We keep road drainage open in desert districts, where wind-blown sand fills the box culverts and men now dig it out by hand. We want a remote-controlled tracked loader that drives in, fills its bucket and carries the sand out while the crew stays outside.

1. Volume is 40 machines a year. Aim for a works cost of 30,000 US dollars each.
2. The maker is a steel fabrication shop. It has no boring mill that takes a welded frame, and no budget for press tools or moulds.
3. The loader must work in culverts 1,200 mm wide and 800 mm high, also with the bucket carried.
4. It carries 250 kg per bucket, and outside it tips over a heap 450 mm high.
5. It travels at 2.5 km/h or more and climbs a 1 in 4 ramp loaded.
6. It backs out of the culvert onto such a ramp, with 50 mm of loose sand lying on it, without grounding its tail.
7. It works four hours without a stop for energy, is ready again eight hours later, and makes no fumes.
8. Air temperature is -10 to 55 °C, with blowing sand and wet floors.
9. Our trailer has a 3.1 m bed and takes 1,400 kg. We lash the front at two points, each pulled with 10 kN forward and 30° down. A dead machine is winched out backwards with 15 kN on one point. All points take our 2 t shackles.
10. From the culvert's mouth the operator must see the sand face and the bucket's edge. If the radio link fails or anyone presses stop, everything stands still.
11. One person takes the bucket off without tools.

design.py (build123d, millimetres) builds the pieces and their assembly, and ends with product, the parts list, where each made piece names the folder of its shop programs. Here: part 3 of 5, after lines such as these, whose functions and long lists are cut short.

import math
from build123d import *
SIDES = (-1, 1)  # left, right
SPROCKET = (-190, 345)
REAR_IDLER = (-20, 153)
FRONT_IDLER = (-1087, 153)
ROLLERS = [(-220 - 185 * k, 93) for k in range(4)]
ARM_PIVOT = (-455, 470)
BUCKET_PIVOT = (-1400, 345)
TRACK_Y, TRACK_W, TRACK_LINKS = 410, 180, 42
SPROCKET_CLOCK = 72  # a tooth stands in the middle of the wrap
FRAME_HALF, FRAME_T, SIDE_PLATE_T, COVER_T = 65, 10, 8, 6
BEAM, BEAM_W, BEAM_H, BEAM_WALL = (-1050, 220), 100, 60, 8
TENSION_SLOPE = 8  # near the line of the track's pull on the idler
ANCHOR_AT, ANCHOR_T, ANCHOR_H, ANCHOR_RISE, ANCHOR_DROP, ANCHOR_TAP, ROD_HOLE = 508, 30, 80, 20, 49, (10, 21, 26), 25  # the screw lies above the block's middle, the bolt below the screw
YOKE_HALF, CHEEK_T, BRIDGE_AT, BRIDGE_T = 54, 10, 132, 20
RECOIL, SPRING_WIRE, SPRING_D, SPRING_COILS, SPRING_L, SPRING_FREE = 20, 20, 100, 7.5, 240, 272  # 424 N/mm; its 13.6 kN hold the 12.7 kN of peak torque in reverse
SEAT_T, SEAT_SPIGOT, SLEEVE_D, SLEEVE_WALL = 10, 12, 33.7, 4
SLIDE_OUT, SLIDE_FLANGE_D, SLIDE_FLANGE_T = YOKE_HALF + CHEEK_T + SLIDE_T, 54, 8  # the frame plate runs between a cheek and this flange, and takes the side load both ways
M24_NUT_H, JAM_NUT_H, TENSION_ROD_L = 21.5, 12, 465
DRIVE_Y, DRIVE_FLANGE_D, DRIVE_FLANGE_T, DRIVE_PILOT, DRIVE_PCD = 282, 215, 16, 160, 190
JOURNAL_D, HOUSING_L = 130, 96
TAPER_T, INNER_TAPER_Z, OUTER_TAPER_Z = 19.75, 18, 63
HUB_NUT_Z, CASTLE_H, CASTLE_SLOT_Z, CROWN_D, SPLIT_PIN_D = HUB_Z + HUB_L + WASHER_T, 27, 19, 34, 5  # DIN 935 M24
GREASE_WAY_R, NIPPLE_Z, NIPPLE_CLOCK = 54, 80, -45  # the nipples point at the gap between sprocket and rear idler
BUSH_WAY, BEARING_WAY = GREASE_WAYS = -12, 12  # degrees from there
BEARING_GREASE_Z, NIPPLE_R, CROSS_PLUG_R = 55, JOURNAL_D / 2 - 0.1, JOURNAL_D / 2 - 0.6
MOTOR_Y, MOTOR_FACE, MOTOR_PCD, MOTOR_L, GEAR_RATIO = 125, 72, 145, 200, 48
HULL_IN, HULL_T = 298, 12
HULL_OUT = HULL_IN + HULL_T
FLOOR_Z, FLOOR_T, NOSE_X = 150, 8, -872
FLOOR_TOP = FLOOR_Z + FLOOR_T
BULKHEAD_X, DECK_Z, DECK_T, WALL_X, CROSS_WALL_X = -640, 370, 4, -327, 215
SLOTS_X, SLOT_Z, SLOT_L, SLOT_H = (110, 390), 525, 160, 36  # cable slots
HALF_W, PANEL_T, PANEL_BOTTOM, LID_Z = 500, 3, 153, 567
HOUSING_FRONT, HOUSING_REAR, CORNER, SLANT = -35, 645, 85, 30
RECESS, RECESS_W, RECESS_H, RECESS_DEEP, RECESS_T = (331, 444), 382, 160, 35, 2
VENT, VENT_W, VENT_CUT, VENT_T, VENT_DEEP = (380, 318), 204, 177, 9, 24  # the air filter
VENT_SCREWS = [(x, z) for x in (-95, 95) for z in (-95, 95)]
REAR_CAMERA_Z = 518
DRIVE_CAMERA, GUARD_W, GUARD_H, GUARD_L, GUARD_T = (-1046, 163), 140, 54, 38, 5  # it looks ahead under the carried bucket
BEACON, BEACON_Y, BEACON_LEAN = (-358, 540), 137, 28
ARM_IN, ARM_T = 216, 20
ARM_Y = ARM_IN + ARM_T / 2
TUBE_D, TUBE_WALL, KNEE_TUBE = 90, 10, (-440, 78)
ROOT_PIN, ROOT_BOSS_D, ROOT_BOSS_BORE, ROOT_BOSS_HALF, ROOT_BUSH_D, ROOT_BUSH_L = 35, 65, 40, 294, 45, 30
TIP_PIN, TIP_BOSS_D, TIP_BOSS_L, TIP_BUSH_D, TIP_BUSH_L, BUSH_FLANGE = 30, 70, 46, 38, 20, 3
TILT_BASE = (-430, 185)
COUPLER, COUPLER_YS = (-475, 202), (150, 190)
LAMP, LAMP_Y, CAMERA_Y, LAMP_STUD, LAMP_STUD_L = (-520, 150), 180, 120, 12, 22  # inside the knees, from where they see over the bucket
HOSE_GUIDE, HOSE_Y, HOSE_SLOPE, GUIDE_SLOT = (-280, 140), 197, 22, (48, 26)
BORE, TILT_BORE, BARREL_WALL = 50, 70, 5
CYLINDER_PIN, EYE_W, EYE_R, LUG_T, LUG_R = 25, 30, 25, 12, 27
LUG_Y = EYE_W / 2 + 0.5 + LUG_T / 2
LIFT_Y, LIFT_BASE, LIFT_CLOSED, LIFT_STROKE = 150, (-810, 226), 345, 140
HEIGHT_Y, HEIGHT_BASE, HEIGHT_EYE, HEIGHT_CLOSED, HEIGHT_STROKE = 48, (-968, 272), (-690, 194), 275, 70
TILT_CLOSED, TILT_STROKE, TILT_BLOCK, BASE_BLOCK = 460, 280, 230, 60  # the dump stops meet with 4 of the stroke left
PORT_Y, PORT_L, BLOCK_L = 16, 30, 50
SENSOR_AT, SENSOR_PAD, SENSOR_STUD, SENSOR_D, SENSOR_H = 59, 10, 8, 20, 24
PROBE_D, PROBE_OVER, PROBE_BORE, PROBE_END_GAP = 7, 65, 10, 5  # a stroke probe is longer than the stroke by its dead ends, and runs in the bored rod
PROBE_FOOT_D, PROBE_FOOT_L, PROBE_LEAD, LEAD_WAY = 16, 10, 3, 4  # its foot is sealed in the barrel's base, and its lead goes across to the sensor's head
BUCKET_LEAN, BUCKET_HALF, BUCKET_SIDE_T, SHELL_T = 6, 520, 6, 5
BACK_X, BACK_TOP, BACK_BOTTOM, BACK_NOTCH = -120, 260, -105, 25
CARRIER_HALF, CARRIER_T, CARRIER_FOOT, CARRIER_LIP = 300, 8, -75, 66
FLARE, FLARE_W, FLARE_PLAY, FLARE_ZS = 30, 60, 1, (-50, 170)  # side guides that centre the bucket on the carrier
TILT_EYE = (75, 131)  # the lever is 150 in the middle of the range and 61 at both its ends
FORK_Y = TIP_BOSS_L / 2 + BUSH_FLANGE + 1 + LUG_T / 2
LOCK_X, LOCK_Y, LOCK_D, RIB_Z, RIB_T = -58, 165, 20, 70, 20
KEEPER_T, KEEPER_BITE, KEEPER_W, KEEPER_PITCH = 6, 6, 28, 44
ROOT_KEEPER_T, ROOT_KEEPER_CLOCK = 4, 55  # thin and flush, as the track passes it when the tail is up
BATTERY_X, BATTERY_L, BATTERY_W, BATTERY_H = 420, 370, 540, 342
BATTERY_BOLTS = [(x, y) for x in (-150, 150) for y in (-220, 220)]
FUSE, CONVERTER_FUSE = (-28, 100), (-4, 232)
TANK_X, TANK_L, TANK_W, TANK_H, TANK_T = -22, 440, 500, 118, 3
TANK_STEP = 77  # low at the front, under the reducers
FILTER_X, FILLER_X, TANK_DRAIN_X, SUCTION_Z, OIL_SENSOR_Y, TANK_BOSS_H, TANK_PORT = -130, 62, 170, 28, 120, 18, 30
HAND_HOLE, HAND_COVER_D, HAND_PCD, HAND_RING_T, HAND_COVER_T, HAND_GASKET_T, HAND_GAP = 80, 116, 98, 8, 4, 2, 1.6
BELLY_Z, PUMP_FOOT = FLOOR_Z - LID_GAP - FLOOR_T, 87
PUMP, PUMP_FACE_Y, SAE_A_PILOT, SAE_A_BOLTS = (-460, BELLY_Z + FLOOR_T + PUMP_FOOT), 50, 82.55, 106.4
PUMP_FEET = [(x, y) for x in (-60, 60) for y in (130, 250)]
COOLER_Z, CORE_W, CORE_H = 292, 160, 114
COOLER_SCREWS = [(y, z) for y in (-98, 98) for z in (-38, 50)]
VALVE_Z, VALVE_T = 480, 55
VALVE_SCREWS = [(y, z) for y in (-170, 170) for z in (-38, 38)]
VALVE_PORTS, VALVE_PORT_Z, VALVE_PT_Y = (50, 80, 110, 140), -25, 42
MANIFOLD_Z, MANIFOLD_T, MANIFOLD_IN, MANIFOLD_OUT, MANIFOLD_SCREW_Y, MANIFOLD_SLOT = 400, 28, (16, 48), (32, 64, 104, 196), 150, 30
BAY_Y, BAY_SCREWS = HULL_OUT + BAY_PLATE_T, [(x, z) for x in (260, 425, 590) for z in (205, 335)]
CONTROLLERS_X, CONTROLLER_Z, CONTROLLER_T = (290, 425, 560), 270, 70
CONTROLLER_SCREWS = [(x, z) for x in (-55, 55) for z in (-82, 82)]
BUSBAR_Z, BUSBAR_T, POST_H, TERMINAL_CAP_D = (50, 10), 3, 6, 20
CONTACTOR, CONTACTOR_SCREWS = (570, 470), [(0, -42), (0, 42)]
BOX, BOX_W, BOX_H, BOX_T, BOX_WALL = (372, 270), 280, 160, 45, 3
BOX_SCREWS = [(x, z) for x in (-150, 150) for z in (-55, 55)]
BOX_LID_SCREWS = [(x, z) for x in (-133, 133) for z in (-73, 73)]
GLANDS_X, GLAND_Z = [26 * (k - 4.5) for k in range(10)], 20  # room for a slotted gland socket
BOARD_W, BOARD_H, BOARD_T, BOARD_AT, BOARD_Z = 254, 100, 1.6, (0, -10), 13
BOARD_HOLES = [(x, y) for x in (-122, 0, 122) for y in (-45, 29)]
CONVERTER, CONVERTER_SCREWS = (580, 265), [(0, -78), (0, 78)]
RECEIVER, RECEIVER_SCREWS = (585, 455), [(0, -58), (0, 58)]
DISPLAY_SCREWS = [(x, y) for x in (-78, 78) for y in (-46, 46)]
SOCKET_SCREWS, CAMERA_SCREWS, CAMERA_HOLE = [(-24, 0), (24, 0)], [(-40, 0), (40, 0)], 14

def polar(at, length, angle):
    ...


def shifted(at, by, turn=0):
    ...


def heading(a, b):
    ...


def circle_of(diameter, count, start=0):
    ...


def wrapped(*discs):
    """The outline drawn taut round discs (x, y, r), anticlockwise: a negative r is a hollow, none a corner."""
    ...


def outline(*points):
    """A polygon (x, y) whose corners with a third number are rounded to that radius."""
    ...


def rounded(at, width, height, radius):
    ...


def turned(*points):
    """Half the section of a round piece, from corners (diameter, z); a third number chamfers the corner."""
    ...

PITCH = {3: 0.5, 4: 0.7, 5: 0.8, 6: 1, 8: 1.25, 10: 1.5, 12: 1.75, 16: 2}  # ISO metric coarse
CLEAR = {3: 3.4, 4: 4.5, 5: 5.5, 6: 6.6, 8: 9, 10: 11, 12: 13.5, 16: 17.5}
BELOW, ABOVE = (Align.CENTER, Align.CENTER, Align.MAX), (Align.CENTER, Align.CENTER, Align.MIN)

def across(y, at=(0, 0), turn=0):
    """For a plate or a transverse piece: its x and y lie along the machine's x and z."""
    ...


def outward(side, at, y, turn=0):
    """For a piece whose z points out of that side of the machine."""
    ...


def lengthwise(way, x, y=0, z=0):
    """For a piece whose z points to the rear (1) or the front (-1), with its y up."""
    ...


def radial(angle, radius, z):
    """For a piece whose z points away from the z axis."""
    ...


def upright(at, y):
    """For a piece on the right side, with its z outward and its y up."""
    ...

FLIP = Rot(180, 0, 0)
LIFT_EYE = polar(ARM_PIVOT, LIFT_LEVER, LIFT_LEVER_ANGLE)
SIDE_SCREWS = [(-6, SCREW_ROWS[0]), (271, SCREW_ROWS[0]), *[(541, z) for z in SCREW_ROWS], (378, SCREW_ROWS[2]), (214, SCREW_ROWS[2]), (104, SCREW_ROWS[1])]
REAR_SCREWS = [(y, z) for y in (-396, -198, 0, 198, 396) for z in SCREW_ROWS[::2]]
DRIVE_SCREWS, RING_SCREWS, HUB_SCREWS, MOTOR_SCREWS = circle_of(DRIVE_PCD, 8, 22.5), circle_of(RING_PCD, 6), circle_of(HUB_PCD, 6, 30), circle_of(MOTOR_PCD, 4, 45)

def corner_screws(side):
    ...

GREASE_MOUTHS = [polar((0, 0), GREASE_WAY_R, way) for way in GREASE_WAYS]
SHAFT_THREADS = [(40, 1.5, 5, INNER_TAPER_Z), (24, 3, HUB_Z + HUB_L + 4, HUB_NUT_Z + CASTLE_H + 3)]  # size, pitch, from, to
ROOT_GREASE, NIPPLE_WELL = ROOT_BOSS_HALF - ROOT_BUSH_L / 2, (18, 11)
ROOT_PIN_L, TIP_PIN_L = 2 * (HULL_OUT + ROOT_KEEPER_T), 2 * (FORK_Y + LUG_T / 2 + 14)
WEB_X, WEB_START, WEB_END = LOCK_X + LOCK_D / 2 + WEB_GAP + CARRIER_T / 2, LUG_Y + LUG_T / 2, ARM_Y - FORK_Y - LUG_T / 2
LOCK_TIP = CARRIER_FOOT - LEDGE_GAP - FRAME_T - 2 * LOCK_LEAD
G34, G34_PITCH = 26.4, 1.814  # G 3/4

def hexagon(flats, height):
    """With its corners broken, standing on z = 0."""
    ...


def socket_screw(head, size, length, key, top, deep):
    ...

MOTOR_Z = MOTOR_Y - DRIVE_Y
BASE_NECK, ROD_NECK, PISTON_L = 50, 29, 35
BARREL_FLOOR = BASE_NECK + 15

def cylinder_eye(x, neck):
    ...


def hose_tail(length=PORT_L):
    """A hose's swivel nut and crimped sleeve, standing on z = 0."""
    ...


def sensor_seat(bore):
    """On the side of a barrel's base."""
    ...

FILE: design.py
def cylinder_barrel(bore, closed, stroke, block, ports, way):
    """Its pin lies along z and the rod points to +x; the holding valve starts at x = block on the +y side, and its hose tails point that way along x."""
    end, floor, outside = closed - ROD_NECK - 12, BARREL_FLOOR, bore + 2 * BARREL_WALL
    foot = outside / 2 - 4
    with BuildPart() as barrel:
        revolve(Rot(0, 90, 0) * turned((0, BASE_NECK), (outside, BASE_NECK, 2), (outside, end - 12), (outside - 2, end - 12), (outside - 2, end - 10), (outside, end - 10), (outside, end, 2), (30.1, end),
                                       (30.1, floor + PISTON_L + stroke), (bore, floor + PISTON_L + stroke), (bore, floor), (0, floor)), Axis.X)
        add(cylinder_eye(0, BASE_NECK))
        with Locations((block, foot, 0)):
            Box(BLOCK_L, ports + 14 - foot, 54, align=(Align.MIN, Align.MIN, Align.CENTER))
        with Locations(*[lengthwise(way, block + BLOCK_L * (way > 0), ports, side * PORT_Y) for side in SIDES]):
            add(hose_tail())
        for x, y, meets in [(end - 24, ports, block + BLOCK_L)] + [(BASE_BLOCK + 10, foot + 10, block)] * (way < 0):  # pipes to the ports
            with Locations(Location((x, foot, 0), (-90, 0, 0))):
                Cylinder(8, y - foot + 8, align=ABOVE)
            with Locations(lengthwise(1, (x + meets) / 2, y)):
                Cylinder(4, abs(x - meets))
        with Locations(sensor_seat(bore)):
            Cylinder(SENSOR_D / 2 - 1, SENSOR_PAD + 4, align=BELOW)
            Hole(12 / 2, SENSOR_STUD + 2)
            Hole(LEAD_WAY / 2, outside / 2 + SENSOR_PAD)
        with Locations(lengthwise(1, floor)):
            Hole(PROBE_FOOT_D / 2, PROBE_FOOT_L)
    return barrel.part


def cylinder_rod(bore, eye, stroke):  # the ring magnet in its piston is not drawn
    """Drawn closed, with its eye that far from the base's."""
    floor = BARREL_FLOOR
    with BuildPart() as rod:
        revolve(Rot(0, 90, 0) * turned((0, floor), (bore - 0.1, floor), (bore - 0.1, floor + PISTON_L), (30, floor + PISTON_L), (30, eye - ROD_NECK), (0, eye - ROD_NECK)), Axis.X)
        add(cylinder_eye(eye, -ROD_NECK))
        with Locations(lengthwise(-1, floor)):
            Hole(PROBE_BORE / 2, stroke + PROBE_OVER + PROBE_END_GAP)
    return rod.part


def cylinder_probe(bore, stroke):  # it reads the piston's magnet over the whole stroke
    with BuildPart() as probe:
        with Locations(lengthwise(1, BARREL_FLOOR)):
            Cylinder(PROBE_FOOT_D / 2, PROBE_FOOT_L, align=BELOW)
            Cylinder(PROBE_D / 2, stroke + PROBE_OVER, align=ABOVE)
        with Locations((SENSOR_AT, 0)):
            Cylinder(PROBE_LEAD / 2, bore / 2 + BARREL_WALL + SENSOR_PAD - SENSOR_STUD, align=BELOW)
    return probe.part


def make_port_plug():  # it shuts the sensor's port of a cylinder that has no probe
    return socket_screw([(12, 0), (17, 0), (17, 3, 0.5)], 12, SENSOR_STUD, 6, 3, 7)


def make_stroke_sensor():
    with BuildPart() as sensor:
        add(hexagon(22, 8))
        revolve(turned((0, -SENSOR_STUD), (12, -SENSOR_STUD, 0.6), (12, 0), (SENSOR_D, 0), (SENSOR_D, SENSOR_H, 2), (0, SENSOR_H)), Axis.Z)
    return sensor.part


def make_pump_motor():  # its pump flange lies on z = 0, its feet face +y
    with BuildPart() as motor:
        revolve(turned((0, 24), (20, 24), (20, 8), (SAE_A_PILOT + 0.06, 8), (SAE_A_PILOT + 0.06, 0), (132, 0, 2), (132, 36), (158, 46), (158, 228, 6), (0, 228)), Axis.Z)
        with Locations((0, PUMP_FOOT, 140)):
            Box(148, 30, 150, align=(Align.CENTER, Align.MAX, Align.CENTER))
        with Locations((62, -55, 175)):
            Box(44, 44, 50)  # terminal box
        with Locations(*[Location((x, PUMP_FOOT, y - PUMP_FACE_Y), (90, 0, 0)) for x, y in PUMP_FEET]):
            Cylinder(10 / 2, 22, align=ABOVE, mode=Mode.SUBTRACT)
        with GridLocations(SAE_A_BOLTS, 0, 2, 1):
            Cylinder(10 / 2, 22, align=ABOVE, mode=Mode.SUBTRACT)
    return motor.part


PUMP_SUCTION, PUMP_PRESSURE = (0, 40, -96), (-62, -22, -44)  # a barb on the end cover, and an elbow whose nut lies under the hand hole
SUCTION_D, BARB_L, ELBOW_Z, ELBOW_L = 26, 26, 20, 40


def make_gear_pump():  # SAE A flange on z = 0
    with BuildPart() as pump:
        extrude(wrapped((SAE_A_BOLTS / 2, 0, 12), (0, 0, 48), (-SAE_A_BOLTS / 2, 0, 12), (0, 0, 48)), -12)
        revolve(turned((0, 0), (SAE_A_PILOT, 0), (SAE_A_PILOT, 6, 1), (15.9, 6), (15.9, 22, 1), (0, 22)), Axis.Z)
        with BuildSketch(Plane.XY.offset(-12)):
            with Locations((0, 15)):
                RectangleRounded(84, 110, 10)
        extrude(amount=-84)
        with GridLocations(SAE_A_BOLTS, 0, 2, 1):
            Hole(CLEAR[10] / 2)
        with Locations(PUMP_SUCTION):
            Cylinder(SUCTION_D / 2, BARB_L, align=BELOW)
        with Locations(PUMP_PRESSURE):
            with Locations((6, 0, 0)):
                Box(32, 20, 20, align=ABOVE)
            add(hose_tail(), rotation=(180, 0, 0))
    return pump.part


COOLER_T, COOLER_PORTS = 45, [(-98, -8), (-98, 24)]


def make_oil_cooler():
    with BuildPart() as cooler:
        Box(220, 130, COOLER_T, align=ABOVE)
        with Locations((0, 0, 4)), GridLocations(0, 12, 1, 10):
            Box(CORE_W, 6, 2 * COOLER_T, mode=Mode.SUBTRACT)  # air ways between the tubes
        with Locations(*COOLER_SCREWS):
            Cylinder(8 / 2, 20, align=ABOVE, mode=Mode.SUBTRACT)
        with Locations(*[(*at, COOLER_T) for at in COOLER_PORTS]):
            add(hose_tail())
    return cooler.part


LOUVRE_T, LOUVRE_BLADES = 3, 6


def make_louvre():  # its blades shed what falls on them; its mesh is not drawn
    pitch = CORE_H / LOUVRE_BLADES
    with BuildPart() as louvre:
        extrude(rounded((0, 0), 220, CORE_H + 14, 4), LOUVRE_T)
        Box(CORE_W + 2, CORE_H + 2, pitch, align=ABOVE)
        for k in range(LOUVRE_BLADES):
            top = CORE_H / 2 - k * pitch
            way = outline((top, 0), (top, LOUVRE_T), (top - pitch, LOUVRE_T + pitch), (top - 2 * pitch + 1.5, LOUVRE_T + pitch), (top - pitch + 1.5, LOUVRE_T), (top - pitch + 1.5, 0))
            extrude(Plane.YZ * way, CORE_W / 2, both=True, mode=Mode.SUBTRACT)
        with Locations(*COOLER_SCREWS):
            Hole(CLEAR[8] / 2)
    return louvre.part


def make_valve_bank():  # its back lies on z = 0
    with BuildPart() as valve:
        Box(360, 100, VALVE_T, align=ABOVE)
        with Locations(*[(side * y, VALVE_PORT_Z, VALVE_T) for side in SIDES for y in VALVE_PORTS], *[Location((side * VALVE_PT_Y, -50, VALVE_T / 2), (90, 0, 0)) for side in SIDES]):
            add(hose_tail())
        with Locations((0, 26, VALVE_T)):
            Box(300, 12, 6, align=ABOVE)
            with GridLocations(40, 0, 8, 1):
                Cylinder(17, 50, align=ABOVE)  # proportional coils
        with Locations(*VALVE_SCREWS):
            Hole(CLEAR[8] / 2)
    return valve.part


def make_manifold():  # its back lies on z = 0
    with BuildPart() as block:
        Box(2 * MANIFOLD_OUT[-1] + 28, 36, MANIFOLD_T, align=ABOVE)
        with Locations(*[(side * y, 0, MANIFOLD_T) for side in SIDES for y in MANIFOLD_OUT], *[Pos(side * y, 0) * FLIP for side in SIDES for y in MANIFOLD_IN]):
            add(hose_tail())
        with GridLocations(2 * MANIFOLD_SCREW_Y, 0, 2, 1):
            Hole(CLEAR[8] / 2)
    return block.part


FILTER_PORT_Z = 30


def make_return_filter():
    with BuildPart() as body:
        revolve(turned((12, -14), (G34, -14, 1), (G34, 0), (40, 0), (40, 6), (56, 10), (56, 84, 3), (0, 84), (0, 70), (12, 70)), Axis.Z)
        with Locations((0, 0, 84)):
            add(hexagon(24, 10))
        with Locations(lengthwise(-1, -20, 0, FILTER_PORT_Z)):
            Cylinder(17 / 2, 24, align=ABOVE)
            Cylinder(10 / 2, 48, mode=Mode.SUBTRACT)
    return body.part

def make_filler_breather():
    with BuildPart() as filler:
        revolve(turned((18, -14), (G34, -14, 1), (G34, 0), (32, 0), (32, 110), (52, 110, 2), (52, 136, 5), (0, 136), (0, 120), (18, 120)), Axis.Z)
    return filler.part


def make_suction_fitting():  # its barb points along x
    with BuildPart() as fitting:
        add(hexagon(32, 6))
        revolve(turned((0, -14), (G34, -14, 1), (G34, 0), (28, 0), (28, ELBOW_Z + 13.5), (0, ELBOW_Z + 13.5)), Axis.Z)
        with Locations(radial(0, 0, ELBOW_Z)):
            Cylinder(SUCTION_D / 2, ELBOW_L, align=ABOVE)
            Cylinder(16 / 2, ELBOW_L, align=ABOVE, mode=Mode.SUBTRACT)
        with Locations((0, 0, ELBOW_Z + 9)):
            Cylinder(18 / 2, 2 * ELBOW_L, align=BELOW, mode=Mode.SUBTRACT)
    return fitting.part


OIL_SENSOR_H = 28


def make_oil_sensor():
    with BuildPart() as sensor:
        add(hexagon(32, 10))
        revolve(turned((0, -50), (8, -50, 1), (8, -14), (G34, -14, 1), (G34, 0), (SENSOR_D, 10), (SENSOR_D, OIL_SENSOR_H, 2), (0, OIL_SENSOR_H)), Axis.Z)
    return sensor.part


COUPLER_L, COUPLER_STUD, COUPLER_TAIL = 70, 18, 40


def make_quick_coupler():
    with BuildPart() as coupler:
        add(hexagon(27, 14))
        revolve(turned((0, -COUPLER_TAIL), (17, -COUPLER_TAIL), (17, -COUPLER_STUD), (20, -COUPLER_STUD), (20, 0), (24, 0), (24, 24), (30, 24, 1), (30, 56, 1), (24, 56), (24, COUPLER_L), (0, COUPLER_L)), Axis.Z)
    return coupler.part


def make_coupler_cap():
    with BuildPart() as cap:
        revolve(turned((24, 56), (34, 56, 1), (34, COUPLER_L + 26, 5), (0, COUPLER_L + 26), (0, COUPLER_L), (24, COUPLER_L)), Axis.Z)
    return cap.part


# Bought: electrics

BATTERY_PLUGS = {"plus": (FUSE[0], -40, 1), "minus": (16, 200, 1), "bus out": (-58, 200, 1), "bus in": (-43.5, -200, -1), "charge": (28, -200, -1)}  # x, y, the way it faces
PLUG_Z, FUSE_L, FUSE_SCREWS = SLOT_Z - FLOOR_TOP, 110, [(-28, 0), (28, 0)]
SMALL_FUSE_L, SMALL_FUSE_SCREWS = 38, [(0, -26), (0, 26)]
FUSE_TAPS = [shifted(FUSE, at) for at in FUSE_SCREWS] + [shifted(CONVERTER_FUSE, at) for at in SMALL_FUSE_SCREWS]


def make_battery():
    with BuildPart() as battery:
        with BuildSketch():
            RectangleRounded(BATTERY_L, BATTERY_W, 12)
        extrude(amount=BATTERY_H)
        with Locations((0, 0, BATTERY_H - 30)):
            Box(BATTERY_L - 24, BATTERY_W + 8, 6)  # the flange of its lid
        with Locations(*[(x, y - way * 15, BATTERY_H) for x, y, way in BATTERY_PLUGS.values()]):
            Box(20, 30, PLUG_Z - BATTERY_H + 11, align=ABOVE)
        with Locations((-130, 0, BATTERY_H), (130, 0, BATTERY_H)):
            Box(10, 70, 36, align=ABOVE)  # lifting eyes
            with Locations(lengthwise(1, 0, 0, 18)):
                Cylinder(11, 10, mode=Mode.SUBTRACT)
        with Locations(*BATTERY_BOLTS):
            Cylinder(12 / 2, 24, align=ABOVE, mode=Mode.SUBTRACT)
        with Locations(*[(*at, BATTERY_H) for at in FUSE_TAPS]):
            Cylinder(6 / 2, 14, align=BELOW, mode=Mode.SUBTRACT)
    return battery.part


def flanged_case(width, length, height, screws):
    """A potted case on a 6 mm foot, which takes M6 screws."""
    with BuildPart() as case:
        with BuildSketch():
            RectangleRounded(max(width, 2 * max(x for x, _ in screws) + 16), max(length, 2 * max(y for _, y in screws) + 16), 4)
            with Locations(*screws):
                Circle(CLEAR[6] / 2, mode=Mode.SUBTRACT)
        extrude(amount=6)
        with BuildSketch():
            RectangleRounded(width, length, 6)
        extrude(amount=height)
        chamfer(case.edges().group_by(Axis.Z)[-1], 2)
    return case.part


def make_fuse_holder():
    return flanged_case(36, FUSE_L, 38, FUSE_SCREWS)


def make_converter_fuse():
    return flanged_case(20, SMALL_FUSE_L, 36, SMALL_FUSE_SCREWS)


def make_contactor():
    return flanged_case(56, 64, 70, CONTACTOR_SCREWS)


def make_converter():
    with BuildPart() as converter:
        add(flanged_case(80, 136, 50, CONVERTER_SCREWS))
        with Locations((0, 0, 50)), GridLocations(10, 0, 7, 1):
            Box(5, 140, 20, mode=Mode.SUBTRACT)  # fins
    return converter.part


def make_receiver():
    return flanged_case(70, 96, 42, RECEIVER_SCREWS)


CONTROLLER_H, MOTOR_SOCKET, SIGNAL_SOCKETS = 144, (-34, 54), [(-14, 18), (14, 18), (42, 18)]  # sockets on top: along x, and out from the back


def make_motor_controller():
    with BuildPart() as controller:
        add(flanged_case(128, CONTROLLER_H, CONTROLLER_T, CONTROLLER_SCREWS))
        with Locations(*[(0, z, CONTROLLER_T) for z in BUSBAR_Z]):
            Cylinder(11, POST_H, align=ABOVE)
            Cylinder(8 / 2, 20, mode=Mode.SUBTRACT)
        for (x, out), diameter in [(MOTOR_SOCKET, 26), *[(at, 14) for at in SIGNAL_SOCKETS]]:
            with Locations(Location((-x, CONTROLLER_H / 2, out), (-90, 0, 0))):
                Cylinder(diameter / 2, 12, align=ABOVE)
    return controller.part


def make_control_box():
    with BuildPart() as box:
        with BuildSketch():
            RectangleRounded(BOX_W, BOX_H, 6)
        extrude(amount=BOX_T)
        with BuildSketch():
            with Locations(*BOX_SCREWS):
                RectangleRounded(24, 22, 4)
                Circle(CLEAR[6] / 2, mode=Mode.SUBTRACT)
        extrude(amount=6)
        with BuildSketch(Plane.XY.offset(BOX_WALL)):
            Rectangle(BOX_W - 2 * BOX_WALL, BOX_H - 2 * BOX_WALL - 4)
            with Locations(*BOX_LID_SCREWS):
                RectangleRounded(12, 12, 3, mode=Mode.SUBTRACT)
        extrude(amount=BOX_T, mode=Mode.SUBTRACT)
        with Locations(*[shifted(BOARD_AT, at) for at in BOARD_HOLES]):
            Cylinder(7 / 2, BOARD_Z, align=ABOVE)
            with Locations((0, 0, BOARD_Z)):
                Hole(3 / 2, 9)
        with Locations(*[(*at, BOX_T) for at in BOX_LID_SCREWS]):
            Hole(4 / 2, 14)
        with Locations(*[Location((x, BOX_H / 2, GLAND_Z), (-90, 0, 0)) for x in GLANDS_X]):
            Hole(16 / 2, BOX_WALL + 3)
    return box.part


def make_control_box_lid():
    with BuildPart() as lid:
        with BuildSketch():
            RectangleRounded(BOX_W, BOX_H, 6)
            with Locations(*BOX_LID_SCREWS):
                Circle(CLEAR[4] / 2, mode=Mode.SUBTRACT)
        extrude(amount=BOX_WALL + 1)
    return lid.part


GLAND_H = 23


def make_cable_gland():  # M16 x 1.5
    with BuildPart() as gland:
        add(hexagon(19, 14))
        revolve(turned((0, -7), (16, -7, 0.7), (16, 0), (18, 0), (18, 17), (12, GLAND_H), (0, GLAND_H)), Axis.Z)
        Hole(10 / 2)
    return gland.part


DISPLAY_T, SCREEN, DISPLAY_KEYS, DISPLAY_DEEP = 12, (-17, -4), [(68, 26), (68, -23)], 30


def make_display_case():
    with BuildPart() as case:
        with BuildSketch():
            RectangleRounded(186, 122, 5)
        extrude(amount=DISPLAY_T)
        chamfer(case.edges().group_by(Axis.Z)[-1], 2)
        Box(118, 68, DISPLAY_DEEP, align=BELOW)
        with Locations((*SCREEN, DISPLAY_T)):
            Box(122, 86, 3, mode=Mode.SUBTRACT)
            Box(90, 58, 8, mode=Mode.SUBTRACT)
        with Locations(*[(*at, DISPLAY_T) for at in DISPLAY_KEYS]):
            Hole(22 / 2, 2)
        with Locations(*DISPLAY_SCREWS):
            Cylinder(4 / 2, 9, align=ABOVE, mode=Mode.SUBTRACT)
    return case.part


def make_display_screen():
    with BuildPart() as screen:
        Box(90, 58, 2, align=ABOVE)
    return screen.part


def make_display_key():
    with BuildPart() as key:
        revolve(turned((0, 0), (22, 0), (22, 5, 1), (16, 5), (16, 6, 0.5), (0, 6)), Axis.Z)
    return key.part


SOCKET_DEEP, SWITCH_DEEP = 30, 45


def make_charging_socket():  # with its oval cap on
    with BuildPart() as socket:
        with BuildSketch():
            SlotOverall(72, 46)
        extrude(amount=14)
        fillet(socket.edges().group_by(Axis.Z)[-1], 4)
        with BuildSketch(Plane.XY.offset(14)):
            SlotOverall(48, 22)
        extrude(amount=-2, mode=Mode.SUBTRACT)
        Cylinder(28 / 2, SOCKET_DEEP, align=BELOW)
        with Locations(*SOCKET_SCREWS):
            Cylinder(4 / 2, 9, align=ABOVE, mode=Mode.SUBTRACT)
    return socket.part


def make_panel_nut():  # M22
    with BuildPart() as nut:
        Cylinder(29 / 2, 5, align=BELOW)
        Hole(22 / 2)
        with PolarLocations(14.6, 12):
            Hole(1.2)
    return nut.part


def make_push_button():  # 22 mm
    with BuildPart() as button:
        revolve(turned((0, -30), (20, -30), (20, -16), (22, -16), (22, 0), (28, 0), (28, 3, 1), (18, 3), (18, 1.5), (16, 1.5), (16, 5, 0.5), (0, 5)), Axis.Z)
    return button.part


def make_key_switch():  # 22 mm
    with BuildPart() as switch:
        revolve(turned((0, -SWITCH_DEEP), (20, -SWITCH_DEEP), (20, -16), (22, -16), (22, 0), (38, 0), (38, 3), (30, 9, 1), (19, 9), (19, 2), (0, 2)), Axis.Z)
        with Locations((0, 11.5, 0)):
            Box(3, 2.4, 1.6, align=BELOW)
    return switch.part


def make_key():  # in its lock
    with BuildPart() as key:
        revolve(turned((0, 2), (19, 2), (19, 10.5, 0.6), (0, 10.5)), Axis.Z)
        with BuildSketch(Plane.YZ):
            with Locations((0, 16)):
                Rectangle(8, 14)
            with Locations((0, 32)):
                RectangleRounded(24, 20, 7)
            with Locations((0, 37)):
                Circle(2.5, mode=Mode.SUBTRACT)
        extrude(amount=1, both=True)
    return key.part


def make_stop_button_body():  # 22 mm
    with BuildPart() as body:
        revolve(turned((0, -SWITCH_DEEP), (21, -SWITCH_DEEP), (21, -14), (22, -14), (22, 0), (29.5, 0), (29.5, 11, 1), (18.3, 11), (18.3, 4), (0, 4)), Axis.Z)
    return body.part


def make_stop_button_head():
    with BuildPart() as head:
        revolve(turned((0, 9), (18, 9), (18, 17), (40, 17, 1), (40, 32), (0, 32)), Axis.Z)
        fillet(head.edges().group_by(Axis.Z)[-1], 8)
    return head.part


ISOLATOR_DEEP = 62


def make_isolator_body():
    with BuildPart() as body:
        revolve(turned((0, -ISOLATOR_DEEP), (58, -ISOLATOR_DEEP, 3), (58, -RECESS_T), (22, -RECESS_T), (22, 8), (10, 8), (10, 18, 0.5), (0, 18)), Axis.Z)
    return body.part


def make_isolator_handle():
    with BuildPart() as handle:
        Cylinder(10, 8, align=ABOVE)
        with BuildSketch(Plane.XY.offset(6)):
            SlotOverall(60, 18)
            with Locations((21, 0)):
                Circle(4, mode=Mode.SUBTRACT)  # for a padlock
        extrude(amount=12)
        Cylinder(9.96 / 2, 11, align=ABOVE, mode=Mode.SUBTRACT)
    return handle.part


def make_brake_release():  # 22 mm
    with BuildPart() as body:
        revolve(turned((0, -SWITCH_DEEP), (16, -SWITCH_DEEP), (16, -14), (22, -14), (22, 0), (30, 0), (30, 4, 1), (8.1, 4), (8.1, -40), (0, -40)), Axis.Z)
    return body.part


def make_brake_release_handle():
    with BuildPart() as handle:
        revolve(turned((0, -40), (8, -40), (8, 22), (0, 22)), Axis.Z)
        with BuildSketch(Plane.XY.offset(22)):
            SlotOverall(64, 16)
        extrude(amount=11)
        fillet(handle.edges().group_by(Axis.Z)[-1], 3)
    return handle.part


BEACON_STUD, ANTENNA_STUD = 20, 16


def make_beacon_base():
    with BuildPart() as base:
        revolve(turned((6, -BEACON_STUD), (12, -BEACON_STUD, 0.6), (12, 0), (48, 0), (48, 14, 1), (0, 14), (0, 4), (6, 4)), Axis.Z)
    return base.part


def make_beacon_lens():
    with BuildPart() as lens:
        revolve(turned((42, 14), (48, 14), (48, 90), (0, 90), (0, 86), (42, 86)), Axis.Z)
        fillet(lens.edges().group_by(Axis.Z)[-1], 4)
    return lens.part


def make_antenna():  # an elbow turns its whip up along y
    with BuildPart() as antenna:
        revolve(turned((0, -ANTENNA_STUD), (10, -ANTENNA_STUD, 0.6), (10, 0), (22, 0), (22, 10, 2), (14, 14), (14, 36, 2), (0, 36)), Axis.Z)
        with Locations(Location((0, 0, 28), (-90, 0, 0))):
            Cone(12 / 2, 8 / 2, 105, align=ABOVE)
    return antenna.part


LAMP_D, LAMP_L = 50, 32


def make_lamp_body():  # work lamps and front camera
    with BuildPart() as body:
        revolve(turned((0, -LAMP_STUD_L), (LAMP_STUD, -LAMP_STUD_L, 0.6), (LAMP_STUD, 0), (LAMP_D, 0, 4), (LAMP_D, LAMP_L, 1), (42, LAMP_L), (42, LAMP_L - 6), (0, LAMP_L - 6)), Axis.Z)
    return body.part


def make_lamp_glass():
    with BuildPart() as glass:
        revolve(turned((0, LAMP_L - 6), (42, LAMP_L - 6), (42, LAMP_L - 2), (0, LAMP_L - 2)), Axis.Z)
    return glass.part


def make_lit_camera():  # rear and drive cameras
    with BuildPart() as camera:
        with BuildSketch():
            RectangleRounded(120, 44, 6)
        extrude(amount=22, taper=6)
        with Locations((0, 0, 22)):
            Cylinder(11, 8)
            with Locations((0, 0, 4)):
                Hole(8, 2)  # lens
            with GridLocations(70, 0, 2, 1):
                Box(30, 24, 3, mode=Mode.SUBTRACT)  # lamps
        Cylinder(12 / 2, 12, align=BELOW)
        with Locations(*CAMERA_SCREWS):
            Cylinder(4 / 2, 11, align=ABOVE, mode=Mode.SUBTRACT)
    return camera.part


# Places in the machine

BUCKET_TILT_EYE = shifted(BUCKET_PIVOT, TILT_EYE, -BUCKET_LEAN)
KNEE = shifted(ARM_PIVOT, KNEE_TUBE)
COUPLERS, LAMPS = shifted(ARM_PIVOT, COUPLER), shifted(ARM_PIVOT, LAMP)
LAMP_PLACES = [lengthwise(-1, LAMPS[0], y, LAMPS[1]) for y in (-LAMP_Y, LAMP_Y, -CAMERA_Y)]  # two lamps and the camera
CYLINDERS = [  # name, y, base pin, rod pin, stroke, the bodies at its two ends
    *[(f"{hand} height", side * HEIGHT_Y, HEIGHT_BASE, HEIGHT_EYE, HEIGHT_STROKE, "undercarriage", "hull") for side, hand in zip(SIDES, ("left", "right"))],
    *[(f"{hand} lift", side * LIFT_Y, LIFT_BASE, LIFT_EYE, LIFT_STROKE, "hull", "boom") for side, hand in zip(SIDES, ("left", "right"))],
    ("tilt", 0, shifted(ARM_PIVOT, TILT_BASE), BUCKET_TILT_EYE, TILT_STROKE, "boom", "bucket")]
BARRELS = [across(y, base, heading(base, eye)) * (FLIP if name == "tilt" else Location()) for name, y, base, eye, *_ in CYLINDERS]
EXTENDED = [math.dist(base, eye) - closed for (_, _, base, eye, *_), closed in zip(CYLINDERS, [HEIGHT_CLOSED] * 2 + [LIFT_CLOSED] * 2 + [TILT_CLOSED])]
RODS = [place * Pos(out, 0, 0) for place, out in zip(BARRELS, EXTENDED)]
BORES, SENSED = [BORE] * 4 + [TILT_BORE], (1, 3, 4)  # one cylinder of each axis has a stroke sensor
SENSORS = [BARRELS[k] * sensor_seat(BORES[k]) for k in SENSED]
PORT_PLUGS = [place * sensor_seat(BORE) for k, place in enumerate(BARRELS) if k not in SENSED]
CYLINDER_PINS = [across(y, at) for _, y, base, eye, *_ in CYLINDERS for at in (base, eye)]
TILT_PIN_AT = len(CYLINDER_PINS) - 2  # the longer one, at the tilt cylinder's base
ROLLER_PLACES = [across(side * TRACK_Y, at) for side in SIDES for at in ROLLERS]
IDLER_PLACES = [across(side * TRACK_Y, at, turn) for side in SIDES for at, turn in ((FRONT_IDLER, TENSION_SLOPE), (REAR_IDLER, 0))]
DRIVES = [outward(side, SPROCKET, DRIVE_Y) for side in SIDES]
HOUSINGS = [outward(side, SPROCKET, DRIVE_Y, NIPPLE_CLOCK) for side in SIDES]
SHAFTS = [outward(side, SPROCKET, DRIVE_Y, SPROCKET_CLOCK) for side in SIDES]
MOTORS = [lengthwise(-1, SPROCKET[0] + MOTOR_FACE, side * MOTOR_Y, SPROCKET[1]) for side in SIDES]
TAPERS = [Pos(0, 0, INNER_TAPER_Z + TAPER_T) * FLIP, Pos(0, 0, OUTER_TAPER_Z)]
BUCKET_PINS = [outward(side, BUCKET_PIVOT, ARM_Y, 180 - BUCKET_LEAN) for side in SIDES]
ROOT_KEEPERS = [outward(side, ARM_PIVOT, HULL_OUT, ROOT_KEEPER_CLOCK) * Pos(ROOT_PIN / 2 - KEEPER_BITE, 0, 0) for side in SIDES]
KEEPERS = [place * Pos(TIP_PIN / 2 - KEEPER_BITE, 0, FORK_Y + LUG_T / 2) for place in BUCKET_PINS]
GREASE_PLUGS = [place * at for place in HOUSINGS for at in (*[Pos(*mouth, HOUSING_L) for mouth in GREASE_MOUTHS], radial(BEARING_WAY, CROSS_PLUG_R, BEARING_GREASE_Z))]
SLIDE_FLANGES = [outward(-side, FRONT_IDLER, SLIDE_OUT - TRACK_Y) for side in SIDES]
NIPPLES = [*[place * radial(way, NIPPLE_R, NIPPLE_Z) for place in HOUSINGS for way in GREASE_WAYS], *[outward(side, ARM_PIVOT, ROOT_PIN_L / 2 - NIPPLE_WELL[1]) for side in SIDES],
           *[place * Pos(0, 0, TIP_PIN_L / 2) for place in BUCKET_PINS]]
BEACONS = [Location((BEACON[0], side * BEACON_Y, BEACON[1]), (0, -BEACON_LEAN, 0)) for side in SIDES]
TANK = Pos(TANK_X, 0, FLOOR_TOP)
TANK_RING = TANK * Pos(FILLER_X, 0, TANK_H)
TANK_COVER = TANK_RING * Pos(0, 0, HAND_RING_T + HAND_GAP)
TANK_BOSSES = [TANK * Pos(FILTER_X, 0, TANK_STEP), TANK_COVER * Pos(0, 0, HAND_COVER_T), TANK * lengthwise(-1, -TANK_L / 2, 0, SUCTION_Z), TANK * Pos(TANK_DRAIN_X, 0, 0) * FLIP,
               TANK * lengthwise(-1, -TANK_L / 2, OIL_SENSOR_Y, SUCTION_Z)]
PUMP_SET = outward(1, PUMP, PUMP_FACE_Y)
COOLER = lengthwise(1, BULKHEAD_X + HULL_T, 0, COOLER_Z)
VALVE = lengthwise(-1, CROSS_WALL_X, 0, VALVE_Z)
MANIFOLD = lengthwise(-1, WALL_X, 0, MANIFOLD_Z)
BATTERY = Pos(BATTERY_X, 0, FLOOR_TOP)
CONTROL_BOX = outward(-1, BOX, BAY_Y)
BUSBAR_Y = BAY_Y + CONTROLLER_T + POST_H
PANEL = outward(-1, RECESS, HALF_W - RECESS_DEEP)
SERVICE_Y = HALF_W - RECESS_DEEP
REAR_CAMERA = lengthwise(1, HOUSING_REAR, 0, REAR_CAMERA_Z)
GUARD = lengthwise(-1, DRIVE_CAMERA[0], -CAMERA_Y, DRIVE_CAMERA[1])
PANEL_SCREWS = [place for side in SIDES for place in (*[outward(side, at, HALF_W) for at in SIDE_SCREWS], *corner_screws(side))] + [lengthwise(1, HOUSING_REAR, *at) for at in REAR_SCREWS]
BEAM_CORNER = shifted(BEAM, (2 * BEAM_WALL - BEAM_W / 2, BEAM_H / 2 - 2 * BEAM_WALL))
SIDE_PLATE_OUT = TRACK_Y + FRAME_HALF + SIDE_PLATE_T
SPRING_AT, SEAT_AT = BRIDGE_AT + BRIDGE_T, BRIDGE_AT + BRIDGE_T + SPRING_L
SPRING_NUTS_AT, TENSION_NUT_AT = (BRIDGE_AT - M24_NUT_H, SEAT_AT + SEAT_T), ANCHOR_AT - ANCHOR_T / 2 - M24_NUT_H
TERMINALS = [upright((x, CONTROLLER_Z + z), BUSBAR_Y + BUSBAR_T) for z in BUSBAR_Z for x in CONTROLLERS_X]
HOSE_LOOP = shifted(ARM_PIVOT, HOSE_GUIDE)
GUIDE = across(ARM_IN, HOSE_LOOP, -HOSE_SLOPE) * Rot(0, -90, 0)
LEVEL = Rot(-90, 0, 0)  # lays a plate square to a transverse sketch


def on_bucket(y=0):
    return across(y, BUCKET_PIVOT, -BUCKET_LEAN)


def on_tensioner(side, along):
    return Location((FRONT_IDLER[0], side * TRACK_Y, FRONT_IDLER[1]), (0, -TENSION_SLOPE, 0)) * lengthwise(1, along)


def on_lock_pin(side, along=0):
    return on_bucket(side * LOCK_Y) * Pos(LOCK_X, LOCK_TIP + along)


def on_web(side):
    return on_bucket() * Location((WEB_X, 0, 0), (0, 90 * side, 0))


def beside_carrier(side):
    """A side guide's place: its inner root edge stands just off the carrier's edge."""
    root = polar((BACK_X + FLOOR_T * math.sin(math.radians(FLARE)), CARRIER_HALF + FLARE_PLAY), FLOOR_T / 2, 90 + FLARE)
    return on_bucket(side * root[1]) * Pos(root[0], 0) * Rot(0, side * FLARE, 0)


def both_ends(places, z=0):
    return [place * end * Pos(0, 0, z) for place in places for end in (Location(), FLIP)]


def at_each(piece, places, points=((0, 0),), z=0, turn=Location()):
    """Copies of a piece at points of each place."""
    return [place * Pos(*point, z) * turn * piece for place in places for point in points]


def lug_pairs(ys):
    return [y + side * LUG_Y for y in ys for side in SIDES]


# Pieces

S355, S235, C45, DC01, SHAFT_STEEL, WEAR_STEEL = "structural steel S355", "mild steel S235", "steel C45", "steel DC01", "hardened shaft steel", "wear steel 450 HB"
BLACK, YELLOW, ZINC = "#1b1e20 paint", "#f0952a paint", "zinc steel"
THREAD_LOCKED = ("Roller bolt", "Idler bolt", "Anchor bolt", "Battery bolt", "Pump motor bolt", "Tank screw", "Keeper screw", "Terminal screw", "Panel screw", "Lid screw",
                 "Belly bolt", "Ring screw", "Sprocket screw", "Reducer screw", "Motor screw", "Flange bolt", "Spring nut", "Beacon nut", "Antenna nut", "Manifold nut",
                 "Root keeper screw", "Lamp nut", "Grease plug", "Deck screw")


def made(material, finish, *names, **more):
    return {name: {"folder": name.lower().replace(" ", "_"), "material": material, "finish": finish, **more} for name in names}


def titled(name):
    """Short screws and nuts that could shake loose go on with thread lock."""
    name = name.replace("_", " ")
    return name + ", thread lock" * (name in THREAD_LOCKED)


def standard(code, finish, *names):
    return {titled(name): {"bought": code, "finish": finish} for name in names}


def unit(title, *parts, **more):
    """A bought unit; parts: name, material, finish, grams and its threads."""
    return {name: {"bought": title, "material": material, "finish": finish, "grams": grams, **more, **({"threads": threads} if threads else {})} for name, material, finish, grams, *threads in parts}


def thread(male, size, start, end, pitch=None):
    return {"male": male, "d": size, "pitch": pitch or PITCH[size], "from": list(start), "to": list(end)}


def tapped(size, points, start, end, pitch=None):
    return [thread(False, size, (*at, start), (*at, end), pitch) for at in points]


def stud(size, start, end, pitch=None):
    return thread(True, size, (0, 0, start), (0, 0, end), pitch)


def cylinder(name, bore, stroke, relief, barrel, rod, probe):
    port = [tuple((sensor_seat(bore) * Pos(0, 0, -deep)).position) for deep in (0, SENSOR_STUD + 2)]
    return unit(f"hydraulic cylinder {bore}/30 x {stroke}, eye ends with bronze bushes and grease nipples for 25 mm pins, 250 bar, with holding valve that relieves both ports at {relief} bar, G 3/8, "
                f"bored rod and piston magnet for a built-in magnetostrictive probe that reads all {stroke} mm",
                (f"{name} cylinder barrel", "steel", BLACK, barrel, thread(False, 12, *port, 1)), (f"{name} cylinder rod", "steel, hard chromed", "chrome", rod),
                (f"{name} cylinder probe", "stainless steel 304", "stainless steel", probe))


PIECES = {
    **made(S355, BLACK, "Frame plate", "Cross beam", "Frame cover", "Anchor block", "Beam lug", "Trunnion ring", "Yoke cheek", "Yoke bridge", "Side plate", "Drive housing", "Arm rest", "Lashing eye", "Camera guard",
           "Floor", "Hull side", "Nose plate", "Bulkhead", "Cross wall", "Deck", "Deck cover", "Lift bracket", "Height bracket", "Tow eye", "Wing wall",
           "Arm", "Boom tube", "Root boss", "Tip boss", "Lift lever", "Tilt lug", "Gusset", "Hose guide", "Coupler plate", "Camera bracket", "Lamp bracket", "Keeper", "Root keeper", "Belly plate",
           "Carrier lug", "Carrier horn", "Carrier rib", "Carrier web", "Dump stop", "Bucket shell", "Bucket side", "Bucket brace", "Bucket hook", "Bucket guide", "Bucket ledge"),
    **made(S235, BLACK, "Left side frame", "Right side frame", "Rear frame", "Top frame", "Beacon tab", "Carrier plate", "Tank base", "Tank hood", "Tank side", "Tank ring", "Tank cover", "Tension cover"),
    **made(S235, "bright steel", "Pickup tube"),  # it lies in the oil
    **made(S235, BLACK, "Tank boss", threads=tapped(G34, [(0, 0)], 0, TANK_BOSS_H, G34_PITCH)),
    **made(C45, ZINC, "Roller cap", "Idler cap"),
    **made(S355, ZINC, "Idler spacer", "Spring seat", "Recoil sleeve", "Hub washer", "Lock pin"),
    **made(C45, BLACK, "Roller", "Sprocket hub"),
    **made(C45, "blackened steel", "Roller axle", "Idler axle"),
    **made("ductile iron", BLACK, "Idler"),
    **made("alloy steel 42CrMo4", "bright steel", "Sprocket shaft", threads=[stud(size, start, end, pitch) for size, pitch, start, end in SHAFT_THREADS]),
    **made(WEAR_STEEL, BLACK, "Sprocket", "Cutting edge", "Slide block", "Slide flange"),
    **made(SHAFT_STEEL, "chrome", "Root pin", "Bucket pin"),
    **made("alloy steel 42CrMo4", "chrome", "Cylinder pin", "Tilt pin"),  # quenched and tempered to a yield of 750 MPa before their skin is hardened
    **made("phosphor bronze", "bronze", "Trunnion bush", "Thrust washer", "Root bush", "Tip bush"),
    **made("spring steel", BLACK, "Recoil spring"),
    **made(DC01, YELLOW, "Left panel", "Right panel", "Rear panel", "Lid", "Control recess", "Service recess"),
    **made("aluminium 5052-H32", "aluminium", "Data plate", "Power plate", "Control plate"),
    **made("foam", "black rubber", "Lid gasket", "Side gasket", "Corner gasket", "Rear gasket", "Belly gasket", "Deck gasket"),  # closed-cell EPDM
    **made("rubber NBR", "black rubber", "Tank gasket"),
    **made("copper", "orange paint", "Busbar"),  # insulated but for its tinned pads
    **made("FR4", "green", "Control board"),

    **standard("ISO4017 M16x50", ZINC, "Flange bolt"),
    **standard("ISO4017 M16x40", ZINC, "Idler bolt"),
    **standard("ISO4017 M12x30", ZINC, "Roller bolt", "Battery bolt"),
    **standard("ISO4017 M10x25", ZINC, "Anchor bolt", "Pump motor bolt"),
    **standard("ISO4017 M8x30", ZINC, "Cooler bolt"),
    **standard("ISO4017 M8x20", ZINC, "Belly bolt"),
    **standard("ISO4762 M12x45", "blackened steel", "Reducer screw"),
    **standard("ISO4762 M10x30", "blackened steel", "Pump screw"),
    **standard("ISO4762 M10x25", "blackened steel", "Ring screw"),
    **standard("ISO4762 M8x65", ZINC, "Valve screw"),
    **standard("ISO4762 M8x40", ZINC, "Manifold screw"),
    **standard("ISO4762 M8x30", "blackened steel", "Motor screw"),
    **standard("ISO4762 M8x16", "blackened steel", "Keeper screw"),
    **standard("ISO4762 M8x12", ZINC, "Tank screw", "Terminal screw"),
    **standard("ISO4762 M6x20", ZINC, "Bay screw"),
    **standard("ISO4762 M6x16", ZINC, "Unit screw"),
    **standard("ISO4762 M6x12", ZINC, "Tank cover screw", "Deck screw"),
    **standard("ISO4762 M4x16", ZINC, "Box lid screw"),
    **standard("ISO4762 M4x12", ZINC, "Camera screw"),
    **standard("ISO4762 M4x10", ZINC, "Instrument screw"),
    **standard("ISO4762 M3x8", ZINC, "Board screw"),
    **standard("ISO7380 M8x16", ZINC, "Panel screw"),
    **standard("ISO7380 M6x12", ZINC, "Lid screw"),
    **standard("ISO10642 M10x35", "blackened steel", "Sprocket screw"),
    **standard("ISO10642 M6x16", "blackened steel", "Root keeper screw"),
    **standard("ISO4026 M6x6", "blackened steel", "Grease plug"),
    **standard("ISO4032 M24", ZINC, "Tension nut", "Spring nut"),
    **unit("castle nut DIN 935 M24", ("Hub nut", "steel", ZINC, 110, *tapped(24, [(0, 0)], 0, CASTLE_H, 3))),
    **unit("opened split pin ISO1234 5 x 50, zinc-plated steel", ("Split pin", "mild steel", ZINC, 7), set=True),
    **standard("ISO4035 M24", ZINC, "Jam nut"),
    **standard("ISO4032 M12", ZINC, "Beacon nut", "Lamp nut"),
    **standard("ISO4032 M10", ZINC, "Antenna nut"),
    **standard("ISO4032 M8", ZINC, "Manifold nut"),
    **unit("spacer washer 6.4 x 12 x 2", ("Lid washer", "steel", ZINC, 1.3)),
    **unit("spacer washer 8.4 x 14 x 2", ("Panel washer", "steel", ZINC, 1.5)),
    **standard(f"ROD M24x{TENSION_ROD_L}", ZINC, "Tension screw"),
    **unit("ball bearing 6205-2RS C3, 25 x 52 x 15", ("Roller bearing inner ring", "bearing steel 100Cr6", "bright steel", 40), ("Roller bearing outer ring", "bearing steel 100Cr6", "bright steel", 90)),
    **unit("rotary shaft seal 35 x 52 x 7, type AS with dust lip, nbr", ("Roller seal", "rubber NBR", "black rubber", 19)),
    **unit("rotary shaft seal 40 x 62 x 7, type AS with dust lip, nbr", ("Idler seal", "rubber NBR", "black rubber", 27)),
    **unit("ball bearing 6206-2RS C3, 30 x 62 x 16", ("Idler bearing inner ring", "bearing steel 100Cr6", "bright steel", 60), ("Idler bearing outer ring", "bearing steel 100Cr6", "bright steel", 140)),
    **unit("taper roller bearing 30208, 40 x 80 x 19.75", ("Taper bearing outer ring", "bearing steel 100Cr6", "ground steel", 139), ("Taper bearing inner ring", "bearing steel 100Cr6", "ground steel", 281)),
    **unit("rotary shaft seal 60 x 80 x 8, type A, nbr", ("Shaft seal", "rubber NBR", "black rubber", 39)),
    **unit("slotted lock nut KM8, M40 x 1.5, self-locking", ("Bearing nut", "steel", "blackened steel", 85, *tapped(40, [(0, 0)], 0, 9, 1.5))),
    **unit("parallel key DIN6885 A 10 x 8 x 100, steel C45", ("Reducer key", C45, "bright steel", 61)),
    **unit("parallel key DIN6885 A 12 x 8 x 56, steel C45", ("Hub key", C45, "bright steel", 40)),
    **unit("shaft circlip DIN 471 25 x 1.2, groove 23.9 x 1.3", ("Circlip", "spring steel", "blackened spring steel", 1.8), flexible=True),
    **unit("shaft snap ring SW 130 x 2.5, groove 127 x 2.7", ("Trunnion snap ring", "spring steel", "blackened spring steel", 32), flexible=True),
    **unit("slotted spring pin ISO 8752 6 x 40, heavy duty", ("Stop pin", "spring steel", "oiled spring steel", 5.3)),
    **unit("R-clip 4 mm, for 16 to 20 mm pin, DIN11024, zinc-plated", ("R-clip", "spring steel", ZINC, 18), flexible=True),
    **unit("taper screw plug DIN906 R3/4, steel, hexagon socket 12, with magnet", ("Tank plug", S235, "blackened steel", 41, stud(G34, -12, 0, G34_PITCH))),
    **unit("one-way rubber drain plug for a 20 mm hole, 8 mm panel", ("Drain plug", "rubber EPDM", "black rubber", 4), flexible=True),
    **unit("insulating cap for an M8 terminal screw", ("Terminal cap", "rubber EPDM", "black rubber", 3), flexible=True),
    **unit("filter fan 204 x 204, IP55, for a 177 x 177 cut-out, with washable mat and diagonal fan 24 V 48 W, 200 m3/h at 250 Pa", ("Filter grille", "pa6", "black plastic", 380, *tapped(4, VENT_SCREWS, 0, VENT_T - 1)),
           ("Filter mat", "foam", "grey", 20), ("Intake fan", "aluminium", "black plastic", 850)),
    **unit("straight cone-head grease nipple M6 x 1", ("Grease nipple", "zinc steel", ZINC, 3.1, stud(6, -5.5, 0))),
    **unit("blind rivet 3.2 x 8, dome, aluminium, grip 3.5 to 5", ("Blind rivet body", "aluminium AlMg3.5", "aluminium", 0.19), ("Blind rivet mandrel", "mild steel", ZINC, 0.22), set=True),
    **unit("split sealing grommet for a 25 mm hole, 25 x 14, 4 mm panel", ("Grommet", "rubber EPDM", "black rubber", 4), flexible=True),
    **unit("split sealing grommet for a 25 mm hole, 25 x 6, 4 mm panel", ("Cable grommet", "rubber EPDM", "black rubber", 5), flexible=True),
    **unit("split sealing grommet for a 25 mm hole, 25 x 4, 4 mm panel", ("Beacon grommet", "rubber EPDM", "black rubber", 5), flexible=True),
    **unit("split sealing grommet for a 25 mm hole, three ways of 6, 4 mm panel", ("Triple grommet", "rubber EPDM", "black rubber", 4), flexible=True),
    **unit("oval rubber grommet 160 x 36, 12 mm panel", ("Slot grommet", "rubber EPDM", "black rubber", 20), flexible=True),
    **unit("oval rubber grommet 48 x 26, 6 mm panel", ("Hose grommet", "rubber EPDM", "black rubber", 4), flexible=True),
    **unit("nylon cable gland for a tapped M16 x 1.5 hole, cable 4.5 to 10 mm, IP68", ("Cable gland", "pa6", "light grey", 7, stud(16, -7, 0, 1.5))),
    **unit("panel ring nut M22 x 1.5", ("Panel nut", "pa6", "grey plastic", 3, *tapped(22, [(0, 0)], -5, 0, 1.5))),
    **unit("rubber track 180 x 72 x 42 with steel cords and forged inserts", ("Rubber track", "rubber NR", "#24282a rubber", 32000)),
    **unit("right-angle planetary reducer 48:1, 800 N m, keyed bore 38 H7", ("Reducer case", "cast iron", "dark grey paint", 21000, *[thread(False, 8, (MOTOR_FACE, y, MOTOR_Z + z), (MOTOR_FACE - 20, y, MOTOR_Z + z)) for y, z in MOTOR_SCREWS]),
           ("Reducer output", "steel", "bright steel", 4000), ("Reducer input", "steel", "bright steel", 700)),

    **unit("brushless motor 72 V 3 kW 3000 rpm, 9.55 N m, 130 frame, with spring-applied brake 16 N m 24 V with hand release, encoder and thermistor", ("Track motor stator", "aluminium and electrical steel", "black paint", 9500),
           ("Track motor rotor", "steel", "bright steel", 4500), ("Track motor brake", "steel", ZINC, 3000), ("Track motor encoder", "aluminium", "black plastic", 250)),
    **unit("twist-lock pull handle 22 mm with Bowden cable", ("Brake release", "steel", ZINC, 70, stud(22, -14, 0, 1.5)), ("Brake release handle", "steel", "black plastic", 60)),
    **cylinder("Height", BORE, HEIGHT_STROKE, 180, 3600, 1900, 50),
    **cylinder("Lift", BORE, LIFT_STROKE, 180, 4200, 2350, 70),
    **cylinder("Tilt", TILT_BORE, TILT_STROKE, 210, 6400, 3500, 100),
    **unit("screw-in sensor head for a cylinder's built-in stroke probe, M12 x 1, 24 V 1 W, CAN, IP69K", ("Stroke sensor", "stainless steel 304", "stainless steel", 60, stud(12, -SENSOR_STUD, 0, 1))),
    **unit("hydraulic screw plug M12 x 1 with collar and seal, hexagon socket 6, 400 bar", ("Port plug", "steel", ZINC, 11, stud(12, -SENSOR_STUD, 0, 1))),
    **unit("brushless pump motor 72 V 5 kW 2500 rpm with feet and SAE A flange", ("Pump motor", "aluminium and electrical steel", "dark grey paint", 24000, *tapped(10, circle_of(SAE_A_BOLTS, 2), 0, 22),
           *[thread(False, 10, (x, PUMP_FOOT, y - PUMP_FACE_Y), (x, PUMP_FOOT - 22, y - PUMP_FACE_Y)) for x, y in PUMP_FEET])),
    **unit("hydraulic gear pump 6 cm3, 15 l/min, 210 bar, SAE A two-bolt flange", ("Gear pump", "aluminium", "aluminium", 3200)),
    **unit("oil cooler 220 x 130, plate and fin", ("Oil cooler", "aluminium", "aluminium", 2200, *tapped(8, COOLER_SCREWS, 0, 20))),
    **unit("weather louvre 220 x 128 with 1 mm mesh", ("Louvre", "aluminium", "black paint", 200)),
    **unit("proportional valve bank, four sections with their ports open to tank at rest, coils 24 V 0.8 A, relief valve 160 bar", ("Valve bank", "steel", ZINC, 15000)),
    **unit("hydraulic distributor manifold, 4 in, 8 out, G 3/8, 250 bar", ("Hose manifold", "steel", "blackened steel", 3300)),
    **unit("tank-top return filter 25 um, 30 l/min, G 3/4", ("Return filter", "aluminium", "aluminium", 450, stud(G34, -14, 0, G34_PITCH))),
    **unit("filler breather with dipstick and standpipe, G 3/4", ("Filler breather", "steel", ZINC, 300, stud(G34, -14, 0, G34_PITCH))),
    **unit("adjustable hose elbow G 3/4 for a DN16 suction hose", ("Suction fitting", "steel", ZINC, 190, stud(G34, -14, 0, G34_PITCH))),
    **unit("oil temperature sensor G 3/4, 24 V 0.5 W, CAN", ("Oil sensor", "stainless steel 304", "stainless steel", 150, stud(G34, -14, 0, G34_PITCH))),
    **unit("flat-face quick coupler ISO 16028 DN10, M20 x 1.5 bulkhead, with dust cap", ("Quick coupler", "steel", ZINC, 330, stud(20, -COUPLER_STUD, 0, 1.5)), ("Coupler cap", "PVC", "#8c2420 plastic", 20)),
    **unit("bulkhead lock nut M20 x 1.5, 27 across flats", ("Coupler nut", "steel", ZINC, 20, *tapped(20, [(0, 0)], 0, 8, 1.5))),
    **unit("lithium iron phosphate battery 72 V 206 Ah, 23 cells in a steel case, with protection and management board and thermistors", ("Battery", "steel", "#3a4a5c paint", 150000, *tapped(12, BATTERY_BOLTS, 0, 24),
           *tapped(6, FUSE_TAPS, BATTERY_H, BATTERY_H - 14))),
    **unit("high-speed fuse 250 A 150 V DC, breaking 20 kA, in a covered holder", ("Main fuse", "pa6", "black plastic", 250)),
    **unit("fuse 10 A 125 V DC, breaking 20 kA, in a covered holder", ("Converter fuse", "pa6", "black plastic", 40)),
    **unit("lockable battery isolator switch 250 A 96 V", ("Isolator", "pa6", "black plastic", 350, stud(22, 0, 8, 1.5)), ("Isolator handle", "pa6", "red plastic", 25)),
    **unit("sealed contactor 250 A, contacts for 120 V DC, coil 24 V 0.3 A, with pre-charge resistor", ("Contactor", "pa6", "black plastic", 550)),
    **unit("brushless motor controller 72 V, 80 A, 200 A peak, CAN, IP67", ("Motor controller", "aluminium", "aluminium", 2200, *tapped(8, [(0, z) for z in BUSBAR_Z], CONTROLLER_T + POST_H, CONTROLLER_T - 10))),
    **unit("DC-DC converter 72 V to 24 V, 400 W, fused, IP67", ("Converter", "aluminium", "aluminium", 900)),
    **unit("radio remote control receiver with video link and two monitored stop relays in series, 24 V 5 W, CAN", ("Radio receiver", "pa6", "dark grey plastic", 400)),
    **unit("elbow whip antenna 2.4 GHz, M10", ("Antenna", "pa6", "black plastic", 30, stud(10, -ANTENNA_STUD, 0))),
    **unit("die-cast enclosure 280 x 160 x 49, IP66, with lid seal and vent", ("Control box", "aluminium", "grey paint", 1010, *tapped(3, [shifted(BOARD_AT, at) for at in BOARD_HOLES], BOARD_Z, BOARD_Z - 9), *tapped(4, BOX_LID_SCREWS, BOX_T, BOX_T - 14),
           *[thread(False, 16, (x, BOX_H / 2, GLAND_Z), (x, BOX_H / 2 - BOX_WALL - 2, GLAND_Z), 1.5) for x in GLANDS_X]), ("Control box lid", "aluminium", "grey paint", 460)),
    **unit("CAN display 4.3 inch with two buttons, 24 V 4 W", ("Display", "pa6", "#1d2426 plastic", 420, *tapped(4, DISPLAY_SCREWS, 0, 9)), ("Display screen", "glass", "#77775f plastic", 30), ("Display button", "stainless steel 304", "stainless steel", 8)),
    **unit("charging socket 72 V 40 A with oval cap", ("Charging socket", "pa6", "black plastic", 90, *tapped(4, SOCKET_SCREWS, 0, 9))),
    **unit("sealed push button 22 mm, momentary, 5 A", ("Reset button", "stainless steel 304", "stainless steel", 35, stud(22, -16, 0, 1.5))),
    **unit("sealed key switch 22 mm, 2 positions, 10 A", ("Key switch", "pa6", "black plastic", 35, stud(22, -16, -2, 1.5)), ("Ignition key", "zinc alloy", "chrome", 24)),
    **unit("emergency stop button 22 mm, 40 mm head, twist release, 2 NC, sealed", ("Emergency stop", "pa6", "black plastic", 42, stud(22, -14, 0, 1.5)), ("Emergency stop head", "pa6", "red plastic", 14)),
    **unit("LED warning beacon 24 V 3 W, M12 stud", ("Beacon base", "pa6", "black plastic", 70, stud(12, -BEACON_STUD, 0)), ("Beacon lens", "PC", "#ee7433 plastic", 45)),
    **unit("LED work lamp 24 V 10 W, hollow M12 stud", ("Work lamp", "aluminium", "black paint", 150, stud(LAMP_STUD, -LAMP_STUD_L, 0)), ("Work lamp glass", "glass", "clear", 14)),
    **unit("camera 24 V 2 W, IP68, hollow M12 stud", ("Front camera", "aluminium", "black paint", 150, stud(LAMP_STUD, -LAMP_STUD_L, 0)), ("Front camera window", "glass", "clear", 14)),
    **unit("reversing camera with lamps 24 V 5 W, IP68", ("Rear camera", "pa6", "black plastic", 160, *tapped(4, CAMERA_SCREWS, 0, 11))),
    **unit("driving camera with lamps 24 V 5 W, IP68", ("Drive camera", "pa6", "black plastic", 160, *tapped(4, CAMERA_SCREWS, 0, 11))),
}

# Bodies, joins and joints

HANDS, ACROSS = ("left", "right"), [0, -1, 0]
TRACKS = list(zip(range(2), SIDES, HANDS))


def point(at, y=0):
    return [at[0], y, at[1]]


def slope(angle):
    return point(polar((0, 0), 1, angle))


def every(**counts):
    """All copies of the pieces named."""
    return [f"{titled(name)}-{k + 1}" for name, count in counts.items() for k in range(count)]


def share(k, **counts):
    """The k-th set of copies, with so many of each piece in a set."""
    return [f"{titled(name)}-{k * count + i + 1}" for name, count in counts.items() for i in range(count)]


def joined(how, first, second):
    return [[a, b, how] for a in first for b in second]


CYLINDER_PARTS = [[f"{kind} cylinder barrel-{k}", f"{kind} cylinder rod-{k}"] + [f"{kind} cylinder probe-1"] * (i in SENSED)
                  for i, (kind, k) in enumerate((("Height", 1), ("Height", 2), ("Lift", 1), ("Lift", 2), ("Tilt", 1)))]
IN_PORTS = ["Port plug-1", "Stroke sensor-1", "Port plug-2", "Stroke sensor-2", "Stroke sensor-3"]
SENSOR_ON = {barrel: [*probe, fitting] for (barrel, _, *probe), fitting in zip(CYLINDER_PARTS, IN_PORTS)}
PIN_BODIES = [body for *_, base, target in CYLINDERS for body in (base, target)]
WHEELS = [  # name, its body, (x, z), side, its kind and number
    *[(f"{hand} roller {i + 1}", "undercarriage", at, side, "Roller", 4 * k + i) for k, side, hand in TRACKS for i, at in enumerate(ROLLERS)],
    *[(f"{hand} {end} idler", body, at, side, "Idler", 2 * k + i) for k, side, hand in TRACKS for i, (end, body, at) in enumerate((("front", f"{hand} yoke", FRONT_IDLER), ("rear", "undercarriage", REAR_IDLER)))]]


def pin_name(k):
    return "Tilt pin-1" if k == TILT_PIN_AT else f"Cylinder pin-{k + 1 if k < TILT_PIN_AT else k}"


def pins_of(body):
    return [name for k, holder in enumerate(PIN_BODIES) if holder == body for name in (pin_name(k), *share(k, Circlip=2))]


def wheel_rings(kind, number):
    """What is pressed into a wheel."""
    return share(number, **{f"{kind} bearing outer ring": 2, f"{kind} seal": 2})
